**Kick-off: wind-up tin robot**

A group of museum shops wants a retro tin robot that is wound by hand, walks across a table and then stands on a shelf. They sell it themselves and replace every faulty one at their own cost for a year. We plan 2,000 a year.

What they need:

- It fits their existing gift box, 80 mm wide, 150 mm high and 60 mm deep inside, together with whatever winds it.
- At most 100 g complete, to stay in their cheaper postage band.
- On one full winding it walks at least 250 mm on a smooth, dry table and keeps going for at least 15 s. It must be seen to step, not roll.
- A six-year-old can wind it, with no more than 10 N at the fingers.
- Both arms can be posed by hand. Each stays where it is put and doesn't move the other.
- It survives 500 full windings, and a 5 N sideways knock at a foot.
- Adults buy it, but children will handle it. No metal alloyed with lead may be within reach of a finger, and no edge that a hand closes on may cut.
- Indoor use only. No batteries.

Works cost is to be €30 at most, with tooling spread over the first two years' output. That is tight for a toy with this much handwork, so every hard tool has to earn its place.

We have our own toolroom, plastics shop, woodwork and packing departments, paint line, presses, sheet cutting, small lathes and mills, and a bench of patient assemblers. Foundries, platers, rubber and glass firms, spring makers, gear cutters and printers are all within a day's drive.

Please come back with a layout, the sums behind it, and a plain list of what is still unproven.

The designer's answer:

**Making stiff tin legs walk**

The box sets the figure: 130 mm tall leaves 20 mm for packing. The postage limit sets the skin. I expect about 92 g complete before paint, of which some 47 g is shell in 0.22 mm steel. In 0.4 mm the same shells weigh 85 g and the toy 130 g, so it is 0.22 mm DC01, painted.

The obvious way to step is to swing each leg from a crank. That puts moving 0.22 mm edges at the hips and between the feet, where children's fingers go. Instead the leg shells stand still, tabbed to a hip plate. Inside each hangs a steel strip, 4 by 1 mm, on an eccentric, and its forked foot reaches through the sole. The two eccentrics stand half a turn apart.

A fixed pillar 21.2 mm below the crank runs in a slot in each strip and reverses the motion: while the eccentric passes forward through the low half of its turn, the pins go backward on the table. The strip is 76.1 mm from eye to pin tips, so 54.9 mm lies below the pillar. With a throw of 1.5 mm the tips swing 2 × 1.5 × 54.9/21.2 = 7.8 mm. They reach 0.89 mm below the feet and push for about 7.1 mm of that swing.

Each push turns the toy about the outer edge of its other foot, so the middle advances only 22.9/34.9 = 0.656 of it, or 4.66 mm. Two pushes make 9.3 mm a crank turn. A throw of 1.0 mm, even pushing over its whole stroke, gives 5.2 × 0.656 × 2 = 6.8 mm. Over 31 turns that is 210 mm, short of the 250 mm asked.

Lifting the whole toy without its key, 0.85 N, takes at most 0.85 × 1.5 = 1.3 N mm at the crank; with friction I allow 2. The strip buckles at about π² × 206,000 × 0.333/76² = 117 N, so strength is no issue.

**A spring that a child can wind**

A key in the back looks natural, but its arbor would lie at right angles to the crank and need a crown gear. I put the arbor crosswise, with the key hole in the left flank. Every shaft is then parallel and runs in plain drilled holes in two 0.5 mm plates, 12 mm apart. The price is that the left forearm hangs over the hole and must be swung up for winding.

The mainspring is hard strip, 0.2 × 5 × 635 mm. Its rate is 2π × 206,000 × 0.00333/635 = 6.8 N mm a turn. It sits 0.8 turn from slack when run down, so six turns give 6.8 × 6.8 = 46 N mm. The bending stress is 46/0.0333 = 1,380 MPa. Strip of 0.3 mm at the same length and turns would be stressed half as much again, 2,070 MPa, which I won't ask of it over 500 windings. At the key's bow, with lobe centres 11 mm apart, the fingers give 46/11 = 4.2 N.

Gearing is module 0.4. Fifty teeth drive eight on the crank shaft, which leaves 46/6.25 = 7.4 N mm there before losses, against the 2 allowed. Six turns make 37.5 crank turns, but over the spring's last turn less than those 2 N mm is left, so I count on 31. The tooth load is 46/10 = 4.6 N, easy for a 1 mm steel wheel.

Left alone, the train would race. A fan is the simplest brake, but at the 8 turns a second that one more 30:10 stage gives, a 10 mm fan moves at 0.25 m/s and feels a few millionths of a newton. I use a ten-point star wheel that rocks a weighted pallet about 80 times a second fully wound, and 50 half run down.

A ratchet disc with two spring tongues slips over the main wheel during winding and drives it afterwards. The disc is clamped to the arbor by a pressed collar. The outer end of the mainspring is a closed loop round one bridge of the case, so turning the key the wrong way can't unhook it.

**Arms that stay put**

One 1.5 mm hard wire passes through both flanks in the torso's seam. On each side a small coil presses the arm against a brass cap. Squeezed from 6.3 to 4.6 mm at about 4 N/mm it gives 6.8 N, and some 3 N mm of friction. A raised arm of about 4 g asks less than 1 N mm. A stay on the wire stands in a slot of the motor case, so the wire carries only play from one arm to the other: each way 0.15 mm in the slot and 0.1 mm in the flanks' holes, on a lever of 6.8 mm, or about 4 degrees in all.

**Shapes for few tools**

At 2,000 a year I cut the sheet blanks by laser and buy no blanking dies. Press tools go only where folding can't make the form: torso, head, cap, eyes, mouth, arm halves and feet. The torso is two pans, each 19 mm deep, whose common form comes from one draw tool. The seam between them also takes the shoulder wire. Legs, covers, soles, hip plate, neck plate and motor plates are folded. The same leg, foot, strip, eccentric and arm serve left and right.

The two gear wheels are hobbed from blanks. Each pinion is turned and hobbed in one piece with its shaft. Claws are moulded ABS, and the key is die-cast zinc. Ear pins and shoulder caps are lead-free C260 brass, and the arbor is unleaded 11SMn30 steel; the leaded free-cutting bar stays inside. Washers (DIN 125) and retaining clips (DIN 6799) are bought. There is no wiring.

**Closing it round the works**

The spring, the shafts and the pillar go into the right motor plate, the left plate goes on, and the right plate's three bridge tabs are folded over it. The motor is tabbed to the hip plate. Both eccentrics are pressed on toward each other, so the thin plates take no load. Strips are threaded up and clipped, then legs, covers, feet and soles are tabbed round them. The shoulder wire lies in cradles on the plates while the torso closes. Then come neck plate, head and cap, and the arms last.

The train is oiled through windows in the plates before the torso closes. After that there is no service: folded 0.22 mm tabs won't stand repeated opening, and the shops replace rather than repair.

**What holds and what I still have to prove**

The model that follows doesn't yet have the changes I ask for under arms and 500 windings, and it can't be released until they are in.

- Box: met. The toy is 74.6 mm wide, 130 high and about 45 deep with the arms down. The key, 35.5 × 20 × 5.2 mm, lies in the depth left over.
- 100 g: estimated at 92 g before paint, to be weighed.
- 250 mm and 15 s: to be tested. I expect 31 × 9.3 = 288 mm if no pin slips, in about 19 s.
- Visible steps: to be tested. The feet rise in turn, by only about a millimetre, and the legs don't swing.
- Winding force: met by calculation, 4.2 N after six turns. If the child winds on until the spring is solid, after about eight, it is 8.8 × 6.8 = 60 N mm and 60/11 = 5.5 N, which leaves 4.5 N of the limit for the ratchet's drag.
- Arms: holding a pose is met by calculation, 3 N mm against less than 1. Not moving the other arm is missed by the play of stay and wire: it can follow by up to about 4 degrees. The stay must fill its slot without play, and the pans must grip the wire between them when the seam closes; how tight both can be and still go together has to be tried.
- 500 windings: to be tested, the mainspring first. Wound solid it is stressed to 60/0.0333 = 1,800 MPa, not 1,380, so the arbor needs a stop at six turns.
- 5 N at the foot: to be tested. I estimate that about 7 N opens the hip tabs, even with each leg and its cover tabbed on all four sides.
- Lead: met. The winding square ends 3 mm inside a 7 mm hole, and the smaller test finger for toys, 5.6 mm thick, reaches it. Leaded bar would miss the need there, so the arbor is turned from unleaded 11SMn30, which takes a little longer to cut. The square stops the finger 11 mm short of the leaded brass collar.
- Edges: to be tested. The arms' seams are hemmed along their straight runs except at the wrist. Left plain, the torso seam and the soles would show cut 0.22 mm edges, and I'd expect trouble there first. So the back pan's flange wraps the front's along its straight runs except under the shoulder washers, not just at six tabs, and the soles are hemmed across their ends and, along their sides, between the feet's tabs, for slightly larger blanks and more folding. What stays bare, the wrists, the soles' corners as far as the tabs and the ends of the torso seam included, has to pass a sharp-edge test.
- €30: not costed. Parts, handwork and the tools, shared among 4,000 toys, must be priced before release. Laser blanks, folded legs, the shared torso tool and pieces common to both sides serve it.

There is no stop lever, so the toy must be held until the key is out. Nothing blocks a turn the wrong way, and the only winding stop is the spring coiled solid. What a wrong turn does to the train and to a run-down spring has still to be tried.

design.py (build123d, millimetres) builds the pieces and their assembly, and ends with product, the parts list, where each made piece names the folder of its shop programs. Its other words: bodies: what moves as one, the first standing still; joins: how the copies of a body hold; joints: a tree, each at 0 in the pose drawn; loops: pins that close a linkage; couples: gears, screws, belts and cables; followers: pushed along until they touch; springs: their two ends; order: each copy with the way it comes from, and how far; show: about six seconds of the product at work; along: threaded on before the wire is fixed; beside: lies by the product; pushed: stays until it is moved on; bends: pressed aside as the other moves; yearly: how many are made in a year; spec: the ratings, loads, sizes and flows of such a product; balances: it walks, flies, swims or balances. Part 1 of 2:

FILE: design.py
"""Gear Bot: a key-wound tinplate pin walker. It faces -y; its own left, with the key hole, is +x."""
from functools import cache
from math import acos, asin, atan2, cos, degrees, hypot, pi, radians, sin, sqrt, tan

from build123d import *


TIN = 0.22
PLATE, HIP_T = 0.5, 0.6  # motor case, hip plate
SLOT_PLAY, SLOT_W = 0.3, 0.65  # a slot is this much longer than its tab, and so wide
SLOT_GAP, TAB_BEND = 0.03, TIN / 2  # from a tab to the edge that it is folded over, and the radius inside that fold
KNURL_BITE = 0.01  # a knurled seat is this much over its bore, so that only the ridges cut in

# Torso
TORSO_HALF, TORSO_LOW, TORSO_TOP = 21, 48, 101.5
TORSO_DEEP = 19  # each pan; the back mirrors the front
SHOULDER_CUT, CHEST_CUT, BEVEL = 7, 3, 6.5
TORSO_EDGE, TORSO_CORNER = 1.2, 2.5
FLANGE, FLANGE_LOW = 0.8, 52
SEAM_TAB, SEAM_TAB_LAP, SEAM_TAB_END, SEAM_TAB_Z = 5, 3.3, 2.3, (55, 78.5)
HEM_GAP = 0.3  # from the end of a seam's or sole's hem to the tab, washer or corner beside it
NECK_TAB, FRONT_TAB_X, BACK_TAB_X, NECK_TAB_LAP, NECK_SLOT = 2.2, 11.7, 9.2, 1.6, 0.9  # the tabs of the two pans stand side by side
HEAD_TAB, HEAD_TAB_Y, HEAD_TAB_SLIT = 5, 4.5, 0.5
KEY_HOLE = 7
NECK_HALF, NECK_LIP = 14, 1.2

# Head
HEAD_R, CHIN_R, CHIN_Z, COLLAR_Z, HEAD_STEP = 13, 7.6, 105.9, 122.4, 0.6
HEAD_LOW = TORSO_TOP + TIN
BRIM_R, BRIM_LOW, BRIM_TOP, CROWN_R, HEIGHT = 15.3, 123.5, 125.8, 13, 130
BRIM_BEND, CAP_TAB_ARC, CAP_TURN = 0.6, 12, -13
CAP_TAB_LAP, RIM_PLAY = 1, 0.1
EYE_Z, EYE_TURN, EYE_D, EYE_FLAT, EYE_OUT, EYE_TAB = 119, 57, 7.4, 4, 16.1, 3
FACE_SLOT = 1.4  # stays open beside the eyes and the mouth
FACE_TAB_ARC = 8
NOSE_Z, NOSE_R, NOSE_PROUD, NOSE_TOP = 113, 2.4, 1.3, 119
MOUTH_Z, MOUTH_H, MOUTH_RIBS, RIB_ARC, RIB_R, MOUTH_TAB = 109.2, 3.2, 11, 6.8, 0.65, 2.3
EAR_D, EAR_HEAD, EAR_OUT, EAR_BORE, EAR_SPIGOT, EAR_STAKE = 2.4, 3.5, 18.9, 1.2, 1.9, 2.6

# Shoulders and arms; an arm is drawn about its pivot, x backward and y up
SHOULDER_Z, ARM_X, RIGHT_ARM_RAISED = 92, 31, 13
WIRE, WIRE_HOLE = 1.5, 1.7
CAP_BORE = 1.4  # the rod's ends are turned down, so that their knurls rise only to the wire's size
STAY_T, STAY_EYE, STAY_BORE, STAY_KNURL, STAY_W, STAY_Y, STAY_L, STAY_FLOAT = 1.5, 4.5, 1.55, 4, 2, 7, 9, 1.5
WASHER_D, WASHER_BORE, WASHER_T = 4.5, 1.8, 0.3  # DIN 125
COIL_D, COIL_WIRE, COIL_TURNS, COIL_FREE = 2.5, 0.4, 7, 6.3  # 6.8 N: 3 N mm of friction against 0.5 of the arm's weight
CAP_D, CAP_HUB, CAP_HUB_L, CAP_L = 4.6, 3, 1, 2
ARM_HALF, ARM_R, ARM_BLEND = 4.3, 3, 1.5
UPPER_ARM = [(-2.4, 2.5), (-2.4, -17.5), (5.6, -17.5), (1.8, 2.5)]  # its flat outer face
ROLL_AT, ROLL_L, ROLL_W, ROLL_HALF = (-0.5, 4.6), 11.6, 5.6, 5
ELBOW_AT, ELBOW_L, ELBOW_W, ELBOW_HALF, ELBOW_TURN = (4, -18.9), 13.2, 9.4, 6.3, -8
KNUCKLE_AT, KNUCKLE_L, KNUCKLE_W, KNUCKLE_HALF = (-1.5, -17.6), 10, 6, 5.2
FOREARM_AT, FOREARM_DROP, FOREARM_L, FOREARM_W, WRIST_W, FOREARM_HALF = (3, -20.5), 38, 17, 11, 8.2, 4.1
FIN_FRONT, FIN_TOP, FIN_REAR, FIN_ELBOW, FIN_WRIST = -7.5, 9.2, 6, (12.8, -21.6), 5.4
HEM, HEM_BITE = 0.9, 0.05
CLAW_T, CLAW_R, CLAW_GAP_R, CLAW_OUT, CLAW_TURN, CLAW_NECK = 1.8, 6, 2.9, 7.7, -33, 5.2
CLAW_JAW, CLAW_EDGE, PAD_AT, PAD_D, PAD_PROUD = 8.8, 0.4, (7.1, -3), 1.8, 0.3
SHANK_W, SHANK_HEAD, SHANK_HEAD_W, CLAW_PLAY = 4.2, 2.2, 6.4, 0.2

# Legs and feet, drawn on the left side
LEG_IN, LEG_OUT, LEG_HALF, LEG_CHAMFER, LEG_BEND = 9.6, 17.6, 12, 3.7, 0.75
LEG_TOP = TORSO_LOW + TIN
LEG_TAB, LEG_TAB_LAP, LEG_TAB_Z = 4, 3.4, (14, 39.5)
COVER_LIP, COVER_NOTCH, COVER_SLANT, ANKLE_GAP = 2.1, 5.5, 1.5, 0.15
COVER_TABS = [(-9.2, 3.4), (0, 6), (9.2, 3.4)]  # into the foot: y, width
END_TAB, END_TAB_LAP, HIP_TAB_X = 2.6, 2, 12.2
OUTER_TAB, SIDE_TAB, SIDE_TAB_Y = 8, 3, 7  # at both ends of the leg's outer wall; from its cover into the hip
FOOT_X, FOOT_W, FOOT_L, FOOT_TOP, FOOT_CORNER, FOOT_EDGE = 13.3, 19.2, 36, 8, 3, 1.8
FOOT_TAB, FOOT_TAB_Y = 3.5, 11.5
HIP_LOW, HIP_HALF, HIP_DEEP, LIP_HALF, PLATE_BEND = 46.4, 9.3, 17.5, 9.1, 0.3
LIP_OPEN = 50  # a lip stands at this angle until the torso is closed
WING_DEEP, WING_WINDOW, RAMP_W, RAMP_L, RAMP_RISE = 14.6, (4.4, 10), 5, 1.4, 25

ARBOR_AT = Vector(-5.5, 66.5)
MODULE, SHIFT, BACKLASH, TOPPING = 0.4, 0.4, 0.04, 0.05  # topped, the pinions have tips 0.12 and 0.15 wide and contact ratios of 1.25 and 1.35
MAIN_TEETH, CRANK_TEETH, SECOND_TEETH, ESCAPE_TEETH = 50, 8, 30, 10
CRANK_WAY = degrees(acos(-ARBOR_AT.X / (MODULE * (MAIN_TEETH + CRANK_TEETH) / 2)))  # puts the crank over the legs, above the arbor
ESCAPE_WAY, PALLET_SPAN = -45, 7
CASE_IN, CASE_TOP, CASE_HALF, CASE_LOBE, LOBE_LOW, END_FLOAT = 6, 84, 15.5, 2.7, 63, 0.1
CASE_TAB, CASE_TAB_Y = 3, 13.3
REAR_WINDOWS = [(8.5, 57, 10, 14), (10, 79, 7, 6)]  # y, z, width, height
RIGHT_WINDOWS, LEFT_WINDOWS = [(-8.5, 51.7, 10, 4.6), (-9.5, 80.6, 8, 2.8)], [(-8.5, 55.5, 10, 12), (-9, 77, 10, 12)]
CRADLE_HALF, CRADLE_TOP, CRADLE_SLOT, CRADLE_LEAD = 3.2, 94.5, 1.8, 0.9
BRIDGE_W, REAR_BRIDGE_Z, LUG_W, LUG_L, LUG_SLIT = 5, 73, 3, 5.2, 0.5
SQUARE, SQUARE_HOLE, SQUARE_END = 2.5, 2.53, 18  # the key's winding square
COLLAR_SEAT, COLLAR_TIGHT, COLLAR_LEAD = 3, 0.03, 0.4  # how far and how tightly the collar is pressed onto the root of the square, and its lead-in
ARBOR_PIVOT, ARBOR_CORE, ARBOR_FLANGE, ARBOR_FLANGE_T, ARBOR_SEAT, ARBOR_SLIT = 3, 4, 6, 0.6, 3.7, 0.4
COLLAR_D, COLLAR_JOURNAL, PIVOT_L, PIVOT_PLAY = 6, 5, 1.1, 0.05
SPRING_T, SPRING_W, SPRING_X, SPRING_HALF_TURNS, SPRING_STEP, SPRING_BEND = 0.2, 5, -5.8, 30, 0.24, 0.9
LOOP_L, LOOP_TAIL = 3.8, 1.2  # the spring's closed outer end
WINDING_TURNS, SPRING_OPENS = 6, 10  # free, each half turn of the spring stands so many degrees more open
MAIN_T, MAIN_X, WHEEL_T, CRANK_PINION_X, SECOND_X, ESCAPE_PINION_X, ESCAPE_X = 1, 0.05, 0.8, -0.3, 2.5, 1.7, 3.8
DISC_D, DISC_T, DISC_X, DISC_SQUARE = 17.2, 0.2, 1.15, 2.7
TONGUE_R, TONGUE_W, TONGUE_ARC, TONGUE_TIP, TONGUE_DIP, TONGUE_SLIT, RATCHET_SLOTS = 5.8, 2, 60, 1.8, 20, 0.4, 8
CRANK_BEARING, PIVOT_BEARING, SHAFT_D, WHEEL_BORE, WHEEL_SEAT = 2.3, 1.55, 2.2, 2.4, 1.6
STAR_POINTS, STAR_R, STAR_ROOT, STAR_TIP, STAR_T = 10, 5.05, 3.2, 0.15, 1
NIB_R, NIB_AT, NIB_WAY, NIB_HALF = 0.25, 4.75, 45, 30
PALLET_HUB, PALLET_TAIL, PALLET_T, PALLET_BORE, PALLET_SHAFT = 1.8, 6, 2, 2.1, 2.6
WEIGHT_D, WEIGHT_L, WEIGHT_PIN, WEIGHT_STAKE = 5, 5, 2, 3
THROW, ECCENTRIC_D, JOURNAL_D, JOURNAL_END = 1.5, 7, 3, 0.8
CRANK_BORE, CRANK_FLAT, CRANK_SEAT, CRANK_TIGHT = 2, 0.7, 2.2, 0.02  # the eccentric's D-shaped bore, and how far and how tightly the shaft goes in
CLIP_GROOVE, CLIP_D, CLIP_T, CLIP_MOUTH = 2.3, 6, 0.6, 1.94  # DIN 6799
STRIP_X, STRIP_T, STRIP_W, STRIP_EYE, STRIP_BOSS, STRIP_DOWN, STRIP_PLAY = 12, 1, 4, 6.5, 5.6, 76.1, 0.2
PIN_Y, PIN_W, PIN_L, FORK_H = 6, 2, 3, 2.2
FOOT_SLOT, SOLE_SLOT, SOLE_SLOT_L = 1.5, 4.5, 25  # the foot guides the strip to 0.25 a side; the sole leaves it 1.75
GUIDE_AT, GUIDE_D, GUIDE_BEARING, GUIDE_HALF = Vector(0, 55.5), 3, 2, 14
KEY_D, KEY_SHANK, KEY_SOCKET, KEY_SOCKET_L, KEY_BOW, KEY_LOBE, KEY_T = 5.2, 22, 2.8, 4.5, 20, 9, 2


def polar(r, angle):
    return Vector(r * cos(radians(angle)), r * sin(radians(angle)))


CRANK_AT = ARBOR_AT + polar(MODULE * (MAIN_TEETH + CRANK_TEETH) / 2, CRANK_WAY)
ESCAPE_AT = CRANK_AT + polar(MODULE * (SECOND_TEETH + ESCAPE_TEETH) / 2, ESCAPE_WAY)
PALLET_AT = ESCAPE_AT + polar(PALLET_SPAN, 0)
PALLET_X = ESCAPE_X + (STAR_T - PALLET_T) / 2
WALL_END = TORSO_DEEP - BEVEL - TORSO_EDGE * tan(radians(22.5))  # where a pan's wall rounds into its bevel
CASE_LOW, CASE_OUT = HIP_LOW + HIP_T, CASE_IN + PLATE
GUIDE_DROP = CRANK_AT.Y - GUIDE_AT.Y
STRIP_LEAN = -degrees(atan2(THROW, GUIDE_DROP))
SPRING_ENTRY = degrees(atan2(SPRING_BEND, ARBOR_CORE / 2))
SPRING_INNER = hypot(ARBOR_CORE / 2, SPRING_BEND) + SPRING_BEND
SPRING_OUTER = SPRING_INNER + SPRING_HALF_TURNS * SPRING_STEP
ARBOR_TURN = 180 - SPRING_ENTRY  # brings the spring's loop to the front bridge
MAIN_TURN = CRANK_WAY + (CRANK_WAY + 180 + 180 / CRANK_TEETH) * CRANK_TEETH / MAIN_TEETH  # in mesh while the throws are level
BRIDGE_OUT = SPRING_OUTER + SPRING_BEND - ARBOR_AT.X - CASE_HALF  # a bridge stands so far off the plate's edge
FRONT_BRIDGE_Z = ARBOR_AT.Y - sqrt((SPRING_BEND - SPRING_T / 2) ** 2 - (PLATE / 2) ** 2) + BRIDGE_W / 2
LUGS = [(way, SPRING_OUTER - steps * SPRING_STEP + SPRING_T) for way, steps in ((90, 1), (0, 2), (-90, 2))]  # direction from the arbor, inner face
COIL_FROM = TORSO_HALF + FLANGE + WASHER_T
COIL_FITTED = ARM_X - ARM_HALF - COIL_FROM
ROD_SEAT = CAP_L - 0.3
ROD_HALF = ARM_X + ARM_HALF + ROD_SEAT
ECCENTRIC_X = CASE_OUT + 2 * END_FLOAT
ECCENTRIC_BODY, JOURNAL_L = STRIP_X - STRIP_T / 2 - END_FLOAT - ECCENTRIC_X, STRIP_T + 2 * END_FLOAT
STAKE_T = 0.3
CRANK_HALF = ECCENTRIC_X + CRANK_SEAT
X, Y, Z = Vector(1, 0, 0), Vector(0, 1, 0), Vector(0, 0, 1)
BRIDGES = [(Vector(-CASE_HALF, FRONT_BRIDGE_Z), -X), (Vector(CASE_HALF, REAR_BRIDGE_Z), X), (Vector(STAY_Y, CASE_TOP), Y)]  # root on the plate's edge, way out


# ---------------------------------------------------------------- sheet-metal features

def ribbon(start, heading, steps, thick):
    """The section of a bent strip. Its middle line goes by steps: a length, or (angle to the left, radius)."""
    with BuildSketch() as section:
        with BuildLine():
            ends = []
            for side in (thick / 2, -thick / 2):
                way = heading
                at = first = Vector(start) + polar(side, way + 90)
                for step in steps:
                    if isinstance(step, tuple):
                        angle, hand = step[0], 1 if step[0] > 0 else -1
                        arm = polar(hand * step[1] - side, way - 90)
                        middle, end = (at - arm + arm.rotate(Axis.Z, a) for a in (angle / 2, angle))
                        ThreePointArc(at, middle, end)
                        way += angle
                    else:
                        end = at + polar(step, way)
                        Line(at, end)
                    at = end
                ends.append((first, at))
            for a, b in zip(*ends):
                Line(a, b)
        make_face()
    return section.sketch


def developed(steps):
    return sum(abs(radians(s[0])) * s[1] if isinstance(s, tuple) else s for s in steps)


def tab(root, along, toward, width, steps, thick=TIN, corner=0.8, folded=True):
    """A tab that grows from root and bends toward one side; straight as long as it is not folded."""
    steps = steps if folded else [developed(steps)]
    plane = Plane(root, x_dir=along, z_dir=along.cross(toward))
    with BuildPart() as part:
        extrude(plane * ribbon((0, 0), 0, steps, thick), width / 2, dir=plane.z_dir, both=True)
        if corner:
            tip = [f for f in part.faces() if abs(f.area - width * thick) < 1e-6]
            tip = max(tip, key=lambda f: (f.center() - plane.origin).length)
            fillet(tip.edges().sort_by(SortBy.LENGTH)[:2], corner)
    return part.part


def clinch(through, lap, thick=TIN):
    """The steps of a tab that passes through a sheet and is folded flat on its far side."""
    return [through - TAB_BEND, (90, TAB_BEND + thick / 2), lap]


def face_clinch(start, offset):
    """The steps of a tab that enters the head's wall, offset from a radius, and is folded along its inside toward that radius."""
    inside = HEAD_R - 1.5 * TIN
    centre, aside = inside + TIN, offset - TIN
    return [start - sqrt(centre ** 2 - aside ** 2), (90 + degrees(asin(aside / centre)), TIN), (-FACE_TAB_ARC, inside)]


def turned(profile):
    """A round piece from its half section (radius, z)."""
    with BuildPart() as part:
        with BuildSketch(Plane.XZ):
            with BuildLine():
                Polyline(profile, close=True)
            make_face()
        revolve(axis=Axis.Z)
    return part.part


def rounded_outline(corners):
    """A closed outline from corners (x, y, radius)."""
    with BuildSketch() as outline:
        with BuildLine():
            Polyline([c[:2] for c in corners], close=True)
        make_face()
        for x, y, r in corners:
            if r:
                fillet(outline.vertices().sort_by_distance((x, y, 0))[0], r)
    return outline.sketch if outline.face().normal_at().Z > 0 else Sketch([-outline.face()])


def pillow(flat, half, radius, inset):
    """A bulge with this flat crown, round all about, and inset smaller on every side."""
    with BuildPart() as part:
        extrude(flat, half - radius, both=True)
        offset(amount=radius - inset, kind=Kind.ARC)
    return part.part


# ---------------------------------------------------------------- torso

def torso_outline(half, top, cut, inset):
    slant = inset * tan(radians(22.5))
    x, low, high, corner = half - inset, TORSO_LOW + inset, top - inset, TORSO_CORNER - inset
    right = [(x, low, corner), (x, top - cut - slant, 0), (half - cut - slant, high, 0)]
    return rounded_outline(right + [(-a, b, r) for a, b, r in right[::-1]])


@cache
def torso_form(inset):
    """The faceted outside of the front pan, or with inset its inside, run on past the seam."""
    with BuildPart() as part:
        extrude(Plane.XZ.offset(-5) * torso_outline(TORSO_HALF, TORSO_TOP, SHOULDER_CUT, TORSO_EDGE), 5 + TORSO_DEEP - TORSO_EDGE, dir=-Y)
        facets = [(Vector(s * (TORSO_HALF - TORSO_EDGE), -WALL_END, 0), Vector(s, -1, 0)) for s in (1, -1)]
        facets.append((Vector(0, -WALL_END, TORSO_TOP - TORSO_EDGE), Vector(0, -1, 1)))
        setback = (2 * BEVEL + CHEST_CUT - SHOULDER_CUT) / sqrt(2)
        for s in (1, -1):
            out = Vector(s, 0, 1).normalized()
            shoulder = Vector(s * (TORSO_HALF - SHOULDER_CUT), -WALL_END, TORSO_TOP) - out * TORSO_EDGE
            facets.append((shoulder, out * BEVEL - Y * setback))
        for point, normal in facets:
            split(bisect_by=Plane(point, z_dir=normal), keep=Keep.BOTTOM)
        offset(amount=TORSO_EDGE - inset, kind=Kind.ARC)
    return part.part


@cache
def torso_tool(inset, reach, entry=TIN):
    """One face of the drawn front pan, with the entry radius into a flange that stands reach out."""
    face = -TIN + inset
    with BuildPart() as part:
        add(torso_form(inset))
        split(bisect_by=Plane.XZ.offset(-face), keep=Keep.TOP)
        with BuildSketch(Plane.XZ.offset(-face)):
            with Locations((0, (TORSO_LOW + TORSO_TOP) / 2)):
                Rectangle(2 * (TORSO_HALF + reach), TORSO_TOP - TORSO_LOW + 2 * reach)
        extrude(amount=-2)
        land = part.faces().filter_by(Plane.XZ).sort_by(Axis.Y)[1]
        fillet(land.inner_wires()[0].edges(), entry + inset)
    return part.part


def floor_opening():
    """The half of the torso's floor that is cut away round the legs and the motor, as (x, y)."""
    leg, deep, case, nose = LEG_OUT + 0.2, LEG_HALF + TIN + 0.2, CASE_OUT + 0.4, CASE_HALF + 0.3
    right = [(leg, 1), (leg, -deep + LEG_CHAMFER + TIN), (leg - LEG_CHAMFER - TIN, -deep), (case, -deep), (case, -nose)]
    return right + [(-x, y) for x, y in right[::-1]]


def torso_rim(tab_x):
    """A pan as trimmed, seen from the front: the flange stays on flanks and shoulders only."""
    with BuildSketch() as rim:
        add(torso_outline(TORSO_HALF, TORSO_TOP, SHOULDER_CUT, -FLANGE))
        with Locations((0, FLANGE_LOW)):
            Rectangle(3 * TORSO_HALF, TORSO_TOP - FLANGE_LOW - 0.5, align=(Align.CENTER, Align.MIN), mode=Mode.INTERSECT)
        add(torso_outline(TORSO_HALF, TORSO_TOP, SHOULDER_CUT, -0.02))
        with Locations((tab_x, TORSO_TOP), (-tab_x, TORSO_TOP)):
            Rectangle(NECK_TAB, 2 * TIN)
    return rim.sketch


NECK_CLINCH = [(90, TIN), NECK_TAB_LAP]
SEAM_WRAP = [0.1, (180, TIN), FLANGE - 2 * TIN, (-90, 1.5 * TIN), SEAM_TAB_LAP]


def torso_pan(tab_x, folded):
    """What front and back share, drawn as the front."""
    with BuildPart() as part:
        add(torso_tool(0, 3))
        add(torso_tool(TIN, 4), mode=Mode.SUBTRACT)
        split(bisect_by=Plane.XZ, keep=Keep.TOP)
        extrude(Plane.XZ.offset(-1) * torso_rim(tab_x), TORSO_DEEP + 2, dir=-Y, mode=Mode.INTERSECT)
        for x in (tab_x, -tab_x):  # folded over on the neck plate
            add(tab((x, -TIN / 2, HEAD_LOW - TIN / 2), Z, -Y, NECK_TAB, NECK_CLINCH, corner=0, folded=folded))
        with BuildSketch(Plane.XY.offset(TORSO_LOW - 1)):
            Polygon(*floor_opening()[::-1], align=None)
        extrude(amount=2.5, mode=Mode.SUBTRACT)
        with BuildSketch(Plane.YZ):
            with Locations((0, SHOULDER_Z)):
                Circle(WIRE_HOLE / 2)
        extrude(amount=TORSO_HALF + 2, both=True, mode=Mode.SUBTRACT)
    return part.part


def make_torso_front(folded=True):
    with BuildPart() as part:
        add(torso_pan(FRONT_TAB_X, folded))
        with BuildSketch(Plane.YZ):
            with Locations(ARBOR_AT):
                Circle(KEY_HOLE / 2)
        extrude(amount=TORSO_HALF + 1, mode=Mode.SUBTRACT)
    return part.part


def seam_tab_roots():
    """Where the six seam tabs leave the flange, as (x, z), and the way they point."""
    spots = [(Vector(s * TORSO_HALF, z), X * s) for s in (1, -1) for z in SEAM_TAB_Z]
    spots += [(Vector(s * (TORSO_HALF - SHOULDER_CUT / 2), TORSO_TOP - SHOULDER_CUT / 2), Vector(s, 1).normalized()) for s in (1, -1)]
    return [(at + out * (FLANGE - SEAM_WRAP[0]), out) for at, out in spots]


def seam_hems():
    """Between the tabs, and up to the shoulder washers, the flange is hemmed over the front's: where each hem leaves it, as (x, z), the way it points, and its length."""
    half, found = SEAM_TAB / 2, []
    for s in (1, -1):
        flank, shoulder = Vector(s * TORSO_HALF, 0), Vector(s * (TORSO_HALF - SHOULDER_CUT / 2), TORSO_TOP - SHOULDER_CUT / 2)
        runs = [(flank, Y, X * s, SEAM_TAB_Z[0] + half, SEAM_TAB_Z[1] - half), (flank, Y, X * s, SEAM_TAB_Z[1] + half, SHOULDER_Z - WASHER_D / 2)]
        runs.append((shoulder, Vector(s, -1).normalized(), Vector(s, 1).normalized(), half, SHOULDER_CUT / sqrt(2)))
        for at, along, out, start, end in runs:
            found.append((at + along * ((start + end) / 2) + out * (FLANGE - SEAM_WRAP[0]), out, end - start - 2 * HEM_GAP))
    return found


def make_torso_back(folded=True):
    """Drawn like the front. Six round tabs wrap the front's flange and lie on its flanks, and hems wrap it between them."""
    with BuildPart() as part:
        add(torso_pan(BACK_TAB_X, folded))
        for root, out in seam_tab_roots():
            add(tab((root.X, -TIN / 2, root.Y), Vector(out.X, 0, out.Y), Y, SEAM_TAB, SEAM_WRAP, corner=SEAM_TAB_END, folded=folded))
        for root, out, long in seam_hems():
            add(tab((root.X, -TIN / 2, root.Y), Vector(out.X, 0, out.Y), Y, long, SEAM_WRAP[:3], corner=0, folded=folded))
    return part.part


NECK_FOLD = [WALL_END, (-45, TORSO_EDGE + TIN / 2), NECK_LIP]


def head_wrap(folded):
    """A tab that stands up through the head's floor, and is then spread flat on it from above."""
    return [(180, TIN), END_TAB_LAP] if folded else [(90, TIN), END_TAB_LAP + TIN * pi / 2]


def neck_openings():
    """A slot on each side for the torso's tabs, and the window that the head's tabs are cut from"""
    with BuildSketch() as sketch:
        with GridLocations(FRONT_TAB_X + BACK_TAB_X, 0, 2, 1):
            Rectangle(FRONT_TAB_X - BACK_TAB_X + NECK_TAB + SLOT_PLAY, NECK_SLOT)
        Rectangle(HEAD_TAB + 2 * HEAD_TAB_SLIT, 2 * HEAD_TAB_Y)
    return sketch.sketch


def make_neck_plate(folded=True):
    with BuildPart() as part:
        for s in (1, -1):
            add(tab((0, 0, TIN / 2), Y * s, Z, 2 * NECK_HALF, NECK_FOLD, corner=1))
        extrude(neck_openings(), TIN, mode=Mode.SUBTRACT)
        for s in (1, -1):
            add(tab((0, s * HEAD_TAB_Y, TIN / 2), Y * -s, Z, HEAD_TAB, head_wrap(folded)))
    return part.part


# ---------------------------------------------------------------- head

def shell_section(points):
    """The half section of a drawn cup, from its middle line: (radius, z, bend radius) from the axis outward."""
    legs = [Vector(b[:2]) - Vector(a[:2]) for a, b in zip(points, points[1:])]
    ways = [degrees(atan2(v.Y, v.X)) for v in legs]
    steps, used = [], 0
    for leg, way, following, point in zip(legs, ways, ways[1:] + ways[-1:], points[1:]):
        setback = point[2] * tan(radians(abs(following - way)) / 2)
        steps += [leg.length - used - setback] + [(following - way, point[2])] * bool(setback)
        used = setback
    return ribbon(points[0][:2], ways[0], steps, TIN)


RIM_R = BRIM_R - TIN - RIM_PLAY
RIM_TOP = BRIM_TOP - TIN / 2 - BRIM_BEND + sqrt(RIM_PLAY * (2 * BRIM_BEND - TIN - RIM_PLAY))  # where it meets the inside of the brim


def head_line(top=RIM_TOP):
    """Floor, chin, face and collar; then a ledge for the cap's tabs and a rim that centres the cap"""
    wall, low, rim = HEAD_R - TIN / 2, HEAD_LOW + TIN / 2, RIM_R - TIN / 2
    return [(0, low, 0), (CHIN_R, low, 1), (wall, CHIN_Z, 1.5), (wall, COLLAR_Z - HEAD_STEP, 0.7), (wall + HEAD_STEP, COLLAR_Z, 0.7), (wall + HEAD_STEP, BRIM_LOW, 0.45), (rim, BRIM_LOW, 0.45), (rim, top, 0)]


def nose_form(inset):
    with BuildPart() as part:
        with BuildSketch(Plane.XZ):
            add(rounded_outline([(0, NOSE_Z - 1.4 + inset, 0), (NOSE_R + 0.3 - inset, NOSE_Z - 1.4 + inset, 1.4 - inset), (NOSE_R - NOSE_PROUD - 0.1 - inset, NOSE_TOP, 0), (0, NOSE_TOP, 0)]))
        revolve(axis=Axis.Z)
    return Pos(0, NOSE_R - NOSE_PROUD - HEAD_R) * part.part


def mouth_line():
    """Half the ribbed strip from its middle crest, and where its end turns toward the face."""
    valley, pitch = HEAD_R + TIN / 2 + RIB_R, radians(RIB_ARC / 2)
    crest = valley * cos(pitch) - sqrt(4 * RIB_R ** 2 - (valley * sin(pitch)) ** 2)
    hollow = degrees(asin(crest * sin(pitch) / (2 * RIB_R)))
    ridge = hollow + RIB_ARC / 2
    last = RIB_ARC * (MOUTH_RIBS // 2)
    steps = [(ridge, RIB_R)] + [(-2 * hollow, RIB_R), (2 * ridge, RIB_R)] * (MOUTH_RIBS // 2)
    steps[-1] = (ridge + 90 - last, RIB_R)
    return crest + RIB_R, steps, crest * sin(radians(last)) + RIB_R, crest * cos(radians(last))


EYE_TAB_AT = EYE_D / 2 - TIN


def face_slots():
    """The slots for the eyes' and mouth's tabs, each punched from a front corner: that corner's turn, place across the punch, z, height."""
    wall = HEAD_R - TIN / 2
    slots = []
    for facing, offset, lap, z, wide in ((EYE_TURN, -EYE_TAB_AT, 1, EYE_Z, EYE_TAB), (EYE_TURN, EYE_TAB_AT, -1, EYE_Z, EYE_TAB), (0, mouth_line()[2], -1, MOUTH_Z, MOUTH_TAB)):
        fold = facing + degrees(asin((offset + lap * TIN) / wall))
        aside = wall * sin(radians(fold - 45)) - lap * (FACE_SLOT / 2 + 0.04)
        slots += [(s * 45, s * aside, z, wide + SLOT_PLAY) for s in (1, -1)]
    return slots


HEAD_WINDOW = (HEAD_TAB + SLOT_PLAY, 2 * HEAD_TAB_Y)


def make_head(embossed=True):
    """A drawn cup, whose nose is embossed in a die of its own before assembly. The neck plate's tabs come up through its floor."""
    with BuildPart() as part:
        revolve(Plane.XZ * shell_section(head_line()), Axis.Z)
        if embossed:
            add(nose_form(0) - Pos(0, 0, NOSE_Z) * Cylinder(HEAD_R - TIN / 2, 20, mode=Mode.PRIVATE))
            add(nose_form(TIN), mode=Mode.SUBTRACT)
        for turn, aside, z, high in face_slots():
            with Locations(Rot(0, 0, turn) * Pos(aside, -HEAD_R, z)):
                Box(FACE_SLOT, HEAD_R, high, mode=Mode.SUBTRACT)
        with BuildSketch(Plane.YZ):
            with Locations((0, EYE_Z)):
                Circle(EAR_SPIGOT / 2 + 0.05)
        extrude(amount=HEAD_R + 1, both=True, mode=Mode.SUBTRACT)
        with Locations((0, 0, HEAD_LOW)):
            Box(*HEAD_WINDOW, 2, mode=Mode.SUBTRACT)
    return part.part


def cap_line(low=BRIM_LOW):
    crown, brim, shelf = CROWN_R - TIN / 2, BRIM_R - TIN / 2, BRIM_TOP - TIN / 2
    return [(0, HEIGHT - TIN / 2, 0), (6, HEIGHT - TIN / 2, 40), (crown, HEIGHT - 0.7, 1.6), (crown, shelf, 0.5), (brim, shelf, BRIM_BEND), (brim, low, 0)]


CAP_CLINCH = [(-90, TIN), CAP_TAB_LAP]
CAP_TAB_STARTS = [120 * k - CAP_TAB_ARC / 2 for k in range(3)]


def make_cap(folded=True):
    """Three short tabs, clear of the eyes, are pushed in flat under the head's ledge."""
    with BuildPart() as part:
        revolve(Plane.XZ * shell_section(cap_line()), Axis.Z)
        section = Plane.XZ * ribbon((BRIM_R - TIN / 2, BRIM_LOW), -90, CAP_CLINCH if folded else [developed(CAP_CLINCH)], TIN)
        for start in CAP_TAB_STARTS:
            revolve(Rot(0, 0, start) * section, Axis.Z, CAP_TAB_ARC)
    return part.part


def eye_line(low):
    wall = EYE_D / 2 - TIN / 2
    return [(0, EYE_OUT - TIN / 2, 0), (EYE_FLAT / 2 + 0.2, EYE_OUT - TIN / 2, 1), (wall, EYE_OUT - 1.4, 1.4), (wall, low, 0)]


def make_eye(folded=True):
    """Looks along z, with the head's axis along y; its rim is trimmed to sit on the head."""
    steps = face_clinch(HEAD_R, EYE_TAB_AT)
    with BuildPart() as part:
        wall = revolve(Plane.XZ * shell_section(eye_line(HEAD_R - developed(steps))), Axis.Z)
        Cylinder(HEAD_R, 2 * EYE_D, rotation=(90, 0, 0), mode=Mode.SUBTRACT)
        for s in (1, -1):
            if folded:
                add(tab((s * EYE_TAB_AT, 0, HEAD_R), -Z, X * -s, EYE_TAB, steps, corner=0))
            else:
                add(wall & Pos(s * EYE_D / 2, 0, HEAD_R) * Box(2, EYE_TAB, 2 * developed(steps), mode=Mode.PRIVATE))
    return part.part


def make_mouth(folded=True):
    """A ribbed strip bent to the face, about the head's axis."""
    crest, steps, end_x, end_y = mouth_line()
    with BuildPart() as part:
        extrude(ribbon((0, -crest), 0, steps, TIN), MOUTH_H / 2, both=True)
        add(tab((end_x, -end_y, 0), Y, -X, MOUTH_TAB, face_clinch(end_y, end_x), corner=0, folded=folded))
        mirror(about=Plane.YZ)
    return part.part


def ear_profile(staked=True):
    """Along the radius of the head: a flared tube with a spigot that is spread inside the wall."""
    inside = sqrt((HEAD_R - TIN) ** 2 - (EAR_STAKE / 2) ** 2)
    bore, spigot, stake = EAR_BORE / 2, EAR_SPIGOT / 2, EAR_STAKE / 2
    tail = STAKE_T * (stake ** 2 - bore ** 2) / (spigot ** 2 - bore ** 2)
    end = [(bore, inside - STAKE_T), (stake, inside - STAKE_T), (stake, inside), (spigot, inside)] if staked else [(bore, inside - tail), (spigot, inside - tail)]
    return end + [(spigot, HEAD_R), (EAR_D / 2, HEAD_R), (EAR_D / 2, EAR_OUT - 1), (EAR_HEAD / 2, EAR_OUT - 0.5), (EAR_HEAD / 2, EAR_OUT - 0.15), (EAR_HEAD / 2 - 0.15, EAR_OUT), (bore + 0.4, EAR_OUT), (bore, EAR_OUT - 0.4)]


def make_ear_pin(staked=True):
    return turned(ear_profile(staked))


# ---------------------------------------------------------------- arms

FOREARM = Pos(*FOREARM_AT) * Rot(0, 0, 180 + FOREARM_DROP)  # x toward the wrist, y to the underside


@cache
def arm_form(inset):
    """The closed arm's outside, or with inset its inside: upper arm, forearm, shoulder roll, and the elbow with a knuckle in its crook."""
    edge = WRIST_W / 2 - 0.3
    taper = (FOREARM_W - WRIST_W) / 2 / FOREARM_L
    root, tip = FOREARM_W / 2 - edge, WRIST_W / 2 - edge - taper
    with BuildPart() as forearm:
        add(pillow(rounded_outline([(1, -root, 0), (FOREARM_L + 1, -tip, 0), (FOREARM_L + 1, tip, 0), (1, root, 0)]), FOREARM_HALF, edge, inset))
        split(bisect_by=Plane.YZ.offset(FOREARM_L - inset), keep=Keep.BOTTOM)
        fillet(forearm.faces().sort_by(Axis.X)[-1].edges(), 0.9 - inset)
    bulges = [pillow(rounded_outline([(*p, 0) for p in UPPER_ARM]), ARM_HALF, ARM_R, inset), FOREARM * forearm.part]
    rolls = [(ROLL_AT, 0, ROLL_L, ROLL_W, ROLL_HALF), (ELBOW_AT, ELBOW_TURN, ELBOW_L, ELBOW_W, ELBOW_HALF), (KNUCKLE_AT, ELBOW_TURN, KNUCKLE_L, KNUCKLE_W, KNUCKLE_HALF)]
    for at, turn, long, wide, half in rolls:
        radius = wide / 2 - 0.15
        with BuildSketch() as crown:
            with Locations(at):
                Rectangle(long - 2 * radius, wide - 2 * radius, rotation=turn)
        bulges.append(pillow(crown.sketch, half, radius, inset))
    with BuildPart() as part:
        for bulge in bulges:
            add(bulge)
        fillet(new_edges(*bulges, combined=part.part), ARM_BLEND + inset)
    return part.part


def fin_corners():
    """The seam's outline, anticlockwise from the top: (x, y, radius)."""
    over, under = ((FOREARM * Pos(FOREARM_L + 0.05, s * FIN_WRIST)).position for s in (-1, 1))
    crook = over.Y + (FIN_FRONT - over.X) * tan(radians(FOREARM_DROP + 5))
    return [(FIN_REAR, FIN_TOP, 2.5), (FIN_FRONT, FIN_TOP - 0.6, 2.5), (FIN_FRONT, crook, 0.5), (over.X, over.Y, 0.5), (under.X, under.Y, 0.5), (*FIN_ELBOW, 4)]


def fin_outline(bite):
    """The plain half's fin is larger by bite, so that it fills the hems."""
    with BuildSketch() as fin:
        add(rounded_outline(fin_corners()))
        if bite:
            offset(amount=bite)
    return fin.sketch


def arm_shell(bite=0):
    """One pressed half, on the +z side of the seam."""
    with BuildPart() as part:
        add(arm_form(0))
        extrude(fin_outline(bite), TIN)
        split(bisect_by=Plane.XY)
        add(arm_form(TIN), mode=Mode.SUBTRACT)
        Cylinder(WIRE_HOLE / 2, 20, mode=Mode.SUBTRACT)
        with Locations(FOREARM * Pos(FOREARM_L, 0)):
            Box(2, SHANK_W + CLAW_PLAY, CLAW_T + CLAW_PLAY, mode=Mode.SUBTRACT)
    return part.part


HEM_FOLD = [(180, TIN), HEM]


def hems():
    """One on each straight edge of the fin but the wrist: its middle, the way out, and its length."""
    corners, found = fin_corners(), []
    for k in (0, 1, 2, 4, 5):
        a, b = corners[k], corners[(k + 1) % len(corners)]
        run = Vector(b[:2]) - Vector(a[:2])
        first, last = a[2] + 0.8, run.length - b[2] - 0.8
        found.append((Vector(a[:2]) + run.normalized() * (first + last) / 2, run.normalized().cross(Z), last - first))
    return found


def make_hemmed_arm_half(folded=True):
    with BuildPart() as part:
        add(arm_shell())
        for middle, out, long in hems():
            add(tab(middle + Z * TIN / 2, out, -Z, long, HEM_FOLD, corner=0, folded=folded))
    return part.part


def make_plain_arm_half():
    with BuildPart() as part:
        add(mirror(arm_shell(HEM_BITE), Plane.XY, mode=Mode.PRIVATE))
    return part.part


def make_claw():
    """About the wrist's face, x outward: an open hook with a pad at the tip of its long upper jaw, on a headed shank."""
    out, gap, ring = CLAW_R, CLAW_GAP_R, (CLAW_R + CLAW_GAP_R) / 2
    back = [(-out, -out, out - 0.4), (-out, out, out - 0.4)]
    short_jaw = [(3.2, out, 4), (5.5, 2.9, 0.8), (4.1, 1.6, 0.7), (1.7, gap, 2.5)]
    throat = [(-gap, gap, gap - 0.1), (-gap, -gap, gap - 0.1)]
    long_jaw = [(1.2, -gap, 3), (CLAW_JAW - 0.4, -1.3, 1.1), (CLAW_JAW, -3.8, 1.1), (1.4, -out, 5)]
    hook = Pos(CLAW_OUT, 0) * Rot(0, 0, CLAW_TURN)
    with BuildPart() as part:
        extrude(hook * rounded_outline(back + short_jaw + throat + long_jaw), CLAW_T / 2, dir=Z, both=True)
        fillet(part.faces().filter_by(Plane.XY).edges(), CLAW_EDGE)
        with Locations(hook * Pos(*PAD_AT)):
            Cylinder(PAD_D / 2, CLAW_T + 2 * PAD_PROUD)
        fillet([e for end in (0, -1) for e in part.edges().group_by(Axis.Z)[end]], PAD_PROUD - 0.05)
        with BuildSketch():
            with Locations((CLAW_PLAY / 2, 0)):
                Rectangle(CLAW_OUT - ring, CLAW_NECK, align=(Align.MIN, Align.CENTER))
            Rectangle(2, SHANK_W)
            with Locations((-TIN - CLAW_PLAY / 2, 0)):
                RectangleRounded(SHANK_HEAD, SHANK_HEAD_W, 0.6, align=(Align.MAX, Align.CENTER))
        extrude(amount=CLAW_T / 2, both=True)
    return part.part


def both_ends(end):
    """The half section of a shaft that is alike at both ends, from its upper end."""
    return [(r, -z) for r, z in end[::-1]] + end


def rod_end():
    seat = (CAP_BORE + KNURL_BITE) / 2
    return [(WIRE / 2, ROD_HALF - ROD_SEAT - 0.3), (seat, ROD_HALF - ROD_SEAT), (seat, ROD_HALF - 0.3), (seat - 0.15, ROD_HALF), (0, ROD_HALF)]


def make_shoulder_rod():
    """Hard-drawn wire, knurled at both ends for the caps. The stay slides on freely up to the raised knurl in the middle. Knurls are drawn smooth"""
    return turned(both_ends([((STAY_BORE + KNURL_BITE) / 2, STAY_KNURL / 2 - 0.3), (WIRE / 2, STAY_KNURL / 2), *rod_end()]))


def make_rod_stay():
    """Its tail stands in the motor's top bridge and keeps the rod from turning beyond its play, so that one arm drags the other by no more than about 4 degrees"""
    half = STAY_W / 2
    with BuildPart() as part:
        with BuildSketch():
            add(rounded_outline([(0, half, 0), (0, -half, 0), (STAY_Y - half, -half, 1), (STAY_Y - half, -STAY_L, 0.8), (STAY_Y + half, -STAY_L, 0.8), (STAY_Y + half, half, 3)]))
            Circle(STAY_EYE / 2)
            Circle(STAY_BORE / 2, mode=Mode.SUBTRACT)
        extrude(amount=STAY_T)
    return part.part


def ring(outer, bore, high):
    with BuildPart() as part:
        with BuildSketch():
            Circle(outer / 2)
            Circle(bore / 2, mode=Mode.SUBTRACT)
        extrude(amount=high)
    return part.part


def make_shoulder_washer():
    return ring(WASHER_D, WASHER_BORE, WASHER_T)


def make_shoulder_spring():
    """A coil, drawn as the tube that it fills"""
    return ring(COIL_D, COIL_D - 2 * COIL_WIRE, COIL_FITTED)


def shoulder_cap_profile():
    bore = CAP_BORE / 2
    return [(bore, 0.2), (bore + 0.2, 0), (CAP_HUB / 2, 0), (CAP_HUB / 2, CAP_HUB_L), (CAP_D / 2, CAP_HUB_L), (CAP_D / 2, CAP_L - 0.4), (CAP_D / 2 - 0.4, CAP_L), (bore, CAP_L)]


def make_shoulder_cap():
    return turned(shoulder_cap_profile())


# ---------------------------------------------------------------- hips, legs and feet

def tab_slot(at, fold, width, thick=TIN, gap=SLOT_GAP):
    """The slot for a tab that stands at this place and is folded that way. The edge that it wraps locates it; the play lies behind."""
    with BuildSketch() as sketch:
        with Locations(Plane(Vector(at) + fold * (thick / 2 + gap), x_dir=fold, z_dir=Z).location):
            Rectangle(SLOT_W, width + SLOT_PLAY, align=(Align.MAX, Align.CENTER))
    return sketch.sketch


HIP_BEND = PLATE_BEND + HIP_T / 2
HIP_STEP = [HIP_HALF - HIP_T - PLATE_BEND, (90, HIP_BEND), LEG_TOP - HIP_LOW - 2 * HIP_BEND, (-90, HIP_BEND)]
WING_ROOT, WING_OUT, COVER_TAB_EDGE = HIP_HALF + PLATE_BEND, LEG_OUT - TIN - SLOT_GAP, LEG_IN + TIN + SLOT_GAP
RAMP_X, RAMP = WING_ROOT + 0.4 + RAMP_W / 2, [(RAMP_RISE, 2 * HIP_BEND), RAMP_L]
LIP_ROOT, LIP_NECK = LEG_HALF + HIP_T, HIP_STEP[0] - 0.3


def hip_lip(closed):
    """Open, a lip leaves the torso's floor 0.04 of play under the wings; closed, it presses the floor against them."""
    angle = 90 if closed else LIP_OPEN
    return [HIP_DEEP - HIP_T - PLATE_BEND - LIP_ROOT, (angle, HIP_BEND), TORSO_LOW - HIP_LOW - HIP_T - PLATE_BEND + radians(90 - angle) * HIP_BEND]


def hip_wing():
    """One wing from the end of its bend. It carries a leg, and the strip's eye is threaded up through its window."""
    near, far = RAMP_X - RAMP_W / 2, RAMP_X + RAMP_W / 2
    half = [(WING_ROOT, LEG_HALF, 0), (near, LEG_HALF, 0), (near, WING_DEEP, 0), (far, WING_DEEP, 0), (far, WING_DEEP - 0.6, 0), (WING_OUT, LEG_HALF, 1)]
    with BuildSketch() as sketch:
        add(rounded_outline(half + [(x, -y, r) for x, y, r in half[::-1]]))
        with Locations((STRIP_X - STRIP_T, 0)):
            RectangleRounded(*WING_WINDOW, 0.5, align=(Align.MIN, Align.CENTER), mode=Mode.SUBTRACT)
        for s in (1, -1):
            add(tab_slot((HIP_TAB_X, s * (LEG_HALF - TIN / 2)), Y * s, END_TAB), mode=Mode.SUBTRACT)
    return sketch.sketch


def cover_windows(start, end):
    """Where the leg cover's tabs pass, right through the wing's bend."""
    with BuildSketch() as sketch:
        with Locations([((start + end) / 2, s * SIDE_TAB_Y) for s in (1, -1)]):
            Rectangle(end - start, SIDE_TAB + SLOT_PLAY)
    return sketch.sketch


def hip_slots():
    return [tab_slot((a * (CASE_IN + PLATE / 2), b * CASE_TAB_Y), X * -a, CASE_TAB, PLATE) for a in (1, -1) for b in (1, -1)]


def make_hip_plate(closed=True):
    """The torso's floor slides in under the ramps of its wings, and its lips are then pressed up against that floor."""
    with BuildPart() as part:
        middle = Vector(0, 0, HIP_LOW + HIP_T / 2)
        add(tab(middle, X, Z, 2 * LEG_HALF, HIP_STEP, HIP_T, 0))
        extrude(Pos(0, 0, LEG_TOP) * hip_wing(), HIP_T)
        extrude(Pos(0, 0, LEG_TOP - PLATE_BEND) * cover_windows(HIP_STEP[0], COVER_TAB_EDGE), 2 * HIP_T, mode=Mode.SUBTRACT)
        for s in (1, -1):
            add(tab((RAMP_X, s * WING_DEEP, LEG_TOP + HIP_T / 2), Y * s, Z, RAMP_W, RAMP, HIP_T))
        mirror(about=Plane.YZ)
        with Locations(middle):
            Box(2 * LIP_NECK, 2 * LIP_ROOT, HIP_T)
        for s in (1, -1):
            add(tab(middle + Y * s * LIP_ROOT, Y * s, Z, 2 * LIP_HALF, hip_lip(closed), HIP_T, 0.6))
        for opening in hip_slots():
            extrude(Pos(0, 0, HIP_LOW) * opening, HIP_T, mode=Mode.SUBTRACT)
    return part.part


def leg_steps():
    """From the middle of the leg's outer face round to its open side."""
    bend = LEG_BEND + TIN / 2
    back, corner = bend * tan(radians(22.5)), TIN / 2 * tan(radians(22.5))
    return [LEG_HALF - LEG_CHAMFER - corner - back, (45, bend), LEG_CHAMFER * sqrt(2) - 2 * corner - 2 * back, (45, bend), LEG_OUT - LEG_CHAMFER - LEG_IN - TIN - corner - back]


LEG_WRAP, HIP_CLINCH, ANKLE_CLINCH = clinch(TIN, LEG_TAB_LAP), clinch(HIP_T, END_TAB_LAP), clinch(TIN, END_TAB_LAP)


def make_leg(folded=True):
    """With its cover it is tabbed to the hip on all four sides, so that it can't hinge."""
    with BuildPart() as part:
        extrude(Pos(0, 0, FOOT_TOP) * ribbon((LEG_OUT - TIN / 2, 0), 90, leg_steps(), TIN), LEG_TOP - FOOT_TOP, dir=Z)
        wall = LEG_HALF - TIN / 2
        for z in LEG_TAB_Z:
            add(tab((LEG_IN + TIN, wall, z), -X, -Y, LEG_TAB, LEG_WRAP, corner=1.8, folded=folded))
        add(tab((HIP_TAB_X, wall, LEG_TOP), Z, Y, END_TAB, HIP_CLINCH, folded=folded))
        mirror(about=Plane.XZ)
        add(tab((LEG_OUT - TIN / 2, 0, LEG_TOP), Z, -X, OUTER_TAB, HIP_CLINCH, folded=folded))
        add(tab((LEG_OUT - TIN / 2, 0, FOOT_TOP), -Z, X, OUTER_TAB, ANKLE_CLINCH, folded=folded))
    return part.part


COVER_EDGE = LEG_HALF - TIN - 0.15
COVER_FOLD = [LEG_HALF - TIN - COVER_EDGE + 0.1, (90, 1.1 * TIN)]
LIP_FROM = 1.6 * TIN  # where the flat of a cover's lip begins


def cover_lips():
    """The lips that reach round the leg between its tabs: middle z, length, and outline from the bend, slanted toward each tab."""
    ends = [FOOT_TOP + 0.5, *(z + s * COVER_NOTCH / 2 for z in LEG_TAB_Z for s in (-1, 1)), TORSO_LOW - 0.5]
    wide, lips = COVER_LIP - LIP_FROM, []
    for low, high in zip(ends[::2], ends[1::2]):
        under, over = COVER_SLANT * (low > ends[0]), COVER_SLANT * (high < ends[-1])
        lips.append(((low + high) / 2, high - low, [(0, low, 0), (wide, low + under, 0.5), (wide, high - over, 0.5), (0, high, 0)]))
    return lips


def make_leg_cover(folded=True):
    middle = LEG_IN + TIN / 2
    with BuildPart() as part:
        with Locations((LEG_IN, 0, FOOT_TOP)):
            Box(TIN, COVER_EDGE, LEG_TOP - FOOT_TOP, align=Align.MIN)
        for z, long, outline in cover_lips():
            add(tab((middle, COVER_EDGE, z), Y, X, long, COVER_FOLD, corner=0))
            extrude(Pos(LEG_IN + LIP_FROM, COVER_EDGE + COVER_FOLD[0] + LIP_FROM) * (Plane.XZ * rounded_outline(outline)), TIN, dir=-Y)
        add(tab((middle, SIDE_TAB_Y, LEG_TOP), Z, X, SIDE_TAB, HIP_CLINCH, folded=folded))
        mirror(about=Plane.XZ)
        for y, wide in COVER_TABS:
            add(tab((middle, y, FOOT_TOP), -Z, -X, wide, ANKLE_CLINCH, folded=folded))
    return part.part


def foot_form(inset, low):
    with BuildPart() as part:
        with BuildSketch(Plane.XY.offset(low)):
            with Locations((FOOT_X, 0)):
                RectangleRounded(FOOT_W - 2 * inset, FOOT_L - 2 * inset, FOOT_CORNER - inset)
        extrude(amount=FOOT_TOP - inset - low)
        fillet(part.faces().sort_by(Axis.Z)[-1].edges(), FOOT_EDGE - inset)
    return part.part


def foot_slots():
    with BuildSketch() as sketch:
        with Locations((STRIP_X, 0)):  # the fork passes here, and the stem is guided
            Rectangle(FOOT_SLOT, 2 * (LEG_HALF - 0.6))
        for y, wide in COVER_TABS:
            add(tab_slot((LEG_IN + TIN / 2, y), -X, wide, gap=ANKLE_GAP))
        add(tab_slot((LEG_OUT - TIN / 2, 0), X, OUTER_TAB, gap=ANKLE_GAP))
    return sketch.sketch


def foot_tab_roots():
    return [((FOOT_X + a * (FOOT_W - TIN) / 2, b * FOOT_TAB_Y, 2 * TIN), X * -a) for a in (1, -1) for b in (1, -1)]


def make_foot(folded=True):
    """Its rim stands on the sole."""
    with BuildPart() as part:
        add(foot_form(0, 2 * TIN))
        add(foot_form(TIN, 0), mode=Mode.SUBTRACT)
        extrude(Pos(0, 0, FOOT_TOP - 1) * foot_slots(), 2, mode=Mode.SUBTRACT)
        for root, inward in foot_tab_roots():
            add(tab(root, -Z, inward, FOOT_TAB, ANKLE_CLINCH, corner=0, folded=folded))
    return part.part


def sole_hems():
    """Between the foot's tabs and across both ends: the middle of each edge, the way out, and the hem's length."""
    side, end = 2 * FOOT_TAB_Y - FOOT_TAB - SLOT_PLAY - 2 * HEM_GAP, FOOT_W - 2 * FOOT_CORNER - 2 * HEM_GAP
    found = [(Vector(FOOT_X + s * FOOT_W / 2, 0, 0), X * s, side) for s in (1, -1)]
    return found + [(Vector(FOOT_X, s * FOOT_L / 2, 0), Y * s, end) for s in (1, -1)]


def make_sole():
    """One wide window lets the walking pins through, wherever the foot's slot leaves them. The hems are folded flat underneath, level with the foot's tabs, and drawn solid"""
    with BuildPart() as part:
        with BuildSketch():
            with Locations((FOOT_X, 0)):
                RectangleRounded(FOOT_W, FOOT_L, FOOT_CORNER)
                with GridLocations(FOOT_W, 2 * FOOT_TAB_Y, 2, 2):
                    Rectangle(3 * TIN, FOOT_TAB + SLOT_PLAY, mode=Mode.SUBTRACT)
            with Locations((STRIP_X, 0)):
                RectangleRounded(SOLE_SLOT, SOLE_SLOT_L, 0.8, mode=Mode.SUBTRACT)
        extrude(amount=TIN)
        for root, out, long in sole_hems():
            plane = Plane(root, x_dir=out, z_dir=out.cross(Z))
            section = rounded_outline([(-HEM, -TIN, 0), (TIN, -TIN, TIN - 0.02), (TIN, TIN, TIN - 0.02), (-HEM, TIN, 0)])
            extrude(plane * section, long / 2, dir=plane.z_dir, both=True)
    return part.part


# ---------------------------------------------------------------- clockwork, all of it

CASE_BEND = PLATE_BEND + PLATE / 2
CASE_CLINCH, BRIDGE_CLINCH = clinch(HIP_T, END_TAB_LAP, PLATE), clinch(PLATE, END_TAB_LAP, PLATE)
LUG_FOLD = [(90, CASE_BEND), LUG_L - PLATE_BEND]
BRIDGE_FOLD = [BRIDGE_OUT - CASE_BEND, (90, CASE_BEND), 2 * CASE_IN - PLATE_BEND]
STAY_SLOT = (STAY_W + SLOT_PLAY, STAY_T + 2 * STAY_FLOAT)

def case_outline(left):
    """A side plate in (y, z), with a cradle that holds the shoulder rod while the torso is closed, and windows to oil the train through. The left one has lobes for the bridges' tabs."""
    side, top, slot = [(CASE_HALF, CASE_LOW, 0)], CASE_TOP + CASE_LOBE * left, CRADLE_SLOT / 2
    if left:
        side += [(CASE_HALF, LOBE_LOW - CASE_LOBE, 1), (CASE_HALF + CASE_LOBE, LOBE_LOW, 1), (CASE_HALF + CASE_LOBE, top - 9, 1), (STAY_Y + BRIDGE_W, top, 1)]
    else:
        side += [(CASE_HALF, top, 2)]
    side += [(CRADLE_HALF, top, 0.5), (CRADLE_HALF, CRADLE_TOP, 0.5), (slot + CRADLE_LEAD, CRADLE_TOP, 0), (slot, CRADLE_TOP - 2 * CRADLE_LEAD, 0), (slot, SHOULDER_Z - WIRE_HOLE / 2, 0.7)]
    with BuildSketch() as sketch:
        add(rounded_outline(side + [(-y, z, r) for y, z, r in side[::-1]]))
        for y, z, wide, high in REAR_WINDOWS + (LEFT_WINDOWS if left else RIGHT_WINDOWS):
            with Locations((y, z)):
                RectangleRounded(wide, high, 1.2, mode=Mode.SUBTRACT)
    return sketch.sketch


def case_bearings(arbor_journal):
    """Plain drilled bearings: place and diameter."""
    return [(ARBOR_AT, arbor_journal), (CRANK_AT, CRANK_BEARING), (ESCAPE_AT, PIVOT_BEARING), (PALLET_AT, PIVOT_BEARING), (GUIDE_AT, GUIDE_BEARING)]


def case_plate(arbor_journal, left):
    with BuildPart() as part:
        extrude(case_outline(left), PLATE)
        for at, d in case_bearings(arbor_journal):
            with Locations(at):
                Hole(d / 2, depth=2 * PLATE)
    return part.part


def case_tabs(inward, folded):
    """Two tabs for the hip plate."""
    return [tab((s * CASE_TAB_Y, CASE_LOW, PLATE / 2), -Y, inward, CASE_TAB, CASE_CLINCH, PLATE, folded=folded) for s in (1, -1)]


def lug_window(way, radius):
    """What is cut and folded out of the plate for a lug that keeps the spring in."""
    with BuildSketch() as sketch:
        with Locations(Pos(ARBOR_AT) * Rot(0, 0, way) * Pos(radius + PLATE + PLATE_BEND, 0)):
            Rectangle(developed(LUG_FOLD) + LUG_SLIT, LUG_W + 2 * LUG_SLIT, align=(Align.MAX, Align.CENTER))
    return sketch.sketch


def make_right_motor_plate(folded=True):
    """Three shouldered bridges round the train space the plates. The spring's loop lies round the front one, and the rod's stay stands in the top one."""
    with BuildPart() as part:
        add(case_plate(ARBOR_PIVOT, False))
        add(case_tabs(Z, folded))
        for way, radius in LUGS:
            extrude(lug_window(way, radius), PLATE, mode=Mode.SUBTRACT)
            add(tab(ARBOR_AT + polar(radius + PLATE + PLATE_BEND, way) + Z * PLATE / 2, -polar(1, way), Z, LUG_W, LUG_FOLD, PLATE))
        for root, out in BRIDGES:
            add(tab(root + Z * PLATE / 2, out, Z, BRIDGE_W, BRIDGE_FOLD, PLATE, 0))
            add(tab(root + out * BRIDGE_OUT + Z * (PLATE + 2 * CASE_IN), Z, -out, CASE_TAB, BRIDGE_CLINCH, PLATE, folded=folded))
        with Locations((STAY_Y, CASE_TOP + BRIDGE_OUT, CASE_OUT)):
            Box(STAY_SLOT[0], 2 * PLATE, STAY_SLOT[1], mode=Mode.SUBTRACT)
    return part.part


def bridge_slots():
    return [tab_slot(root + out * BRIDGE_OUT, -out, CASE_TAB, PLATE) for root, out in BRIDGES]


def make_left_motor_plate(folded=True):
    with BuildPart() as part:
        add(case_plate(COLLAR_JOURNAL, True))
        add(case_tabs(-Z, folded))
        for opening in bridge_slots():
            extrude(opening, PLATE, mode=Mode.SUBTRACT)
    return part.part


GUIDE_PIN = GUIDE_BEARING - PIVOT_PLAY


def guide_end():
    return [(GUIDE_D / 2, CASE_IN), (GUIDE_PIN / 2, CASE_IN), (GUIDE_PIN / 2, GUIDE_HALF - 0.4), (GUIDE_PIN / 2 - 0.4, GUIDE_HALF), (0, GUIDE_HALF)]


def make_strip_guide():
    """A pillar whose shoulders space the plates low down. The strips rock and slide on its ends, so that their pins go back while the crank goes forward."""
    return turned(both_ends(guide_end()))


SHOULDER_X = CASE_IN - END_FLOAT
PIVOT_X = SHOULDER_X + PIVOT_L
SEAT_SQUARE, SEAT_END = SQUARE_HOLE + COLLAR_TIGHT, DISC_X + DISC_T + COLLAR_SEAT


def arbor_profile():
    pivot, core, flange, seat = (ARBOR_PIVOT - PIVOT_PLAY) / 2, ARBOR_CORE / 2, ARBOR_FLANGE / 2, (ARBOR_SEAT - PIVOT_PLAY) / 2
    return [(0, -PIVOT_X), (pivot - 0.3, -PIVOT_X), (pivot, 0.3 - PIVOT_X), (pivot, -SHOULDER_X), (core, -SHOULDER_X), (core, -ARBOR_FLANGE_T), (flange, -ARBOR_FLANGE_T), (flange, 0), (seat, 0), (seat, SQUARE_END - 0.8), (seat - 0.8, SQUARE_END), (0, SQUARE_END)]


def make_arbor():
    """Pivot, slit core for the spring, flange, seat of the main wheel, square seat of the collar, and the winding square."""
    with BuildPart() as part:
        add(turned(arbor_profile()))
        for start, flats in ((DISC_X, SEAT_SQUARE), (SEAT_END, SQUARE)):
            with BuildSketch(Plane.XY.offset(start)):
                Circle(ARBOR_FLANGE)
                Rectangle(flats, flats, mode=Mode.SUBTRACT)
            extrude(amount=SQUARE_END, mode=Mode.SUBTRACT)
        with Locations((0, 0, SPRING_X + SPRING_W + 0.1)):
            Box(2 * ARBOR_CORE, ARBOR_SLIT, 10, align=(Align.CENTER, Align.CENTER, Align.MAX), mode=Mode.SUBTRACT)
    return part.part


def collar_profile():
    low, journal = DISC_X + DISC_T, (COLLAR_JOURNAL - PIVOT_PLAY) / 2
    return [(SQUARE / 2 + COLLAR_LEAD, low), (COLLAR_D / 2, low), (COLLAR_D / 2, SHOULDER_X), (journal, SHOULDER_X), (journal, PIVOT_X - 0.3), (journal - 0.3, PIVOT_X), (SQUARE / 2, PIVOT_X), (SQUARE / 2, low + COLLAR_LEAD)]


def make_arbor_collar():
    """Pressed onto the square, it clamps the ratchet to the arbor's shoulder and leaves the wheel free. It is the arbor's journal in the left plate."""
    with BuildPart() as part:
        add(turned(collar_profile()))
        Box(SQUARE_HOLE, SQUARE_HOLE, 4 * CASE_IN, mode=Mode.SUBTRACT)
    return part.part


def mainspring_steps():
    coils = [(180, SPRING_INNER + k * SPRING_STEP) for k in range(SPRING_HALF_TURNS)]
    return [ARBOR_CORE - 0.2, (90 + SPRING_ENTRY, SPRING_BEND), *coils, (-180, SPRING_BEND), LOOP_L, (-180, SPRING_BEND), LOOP_TAIL]
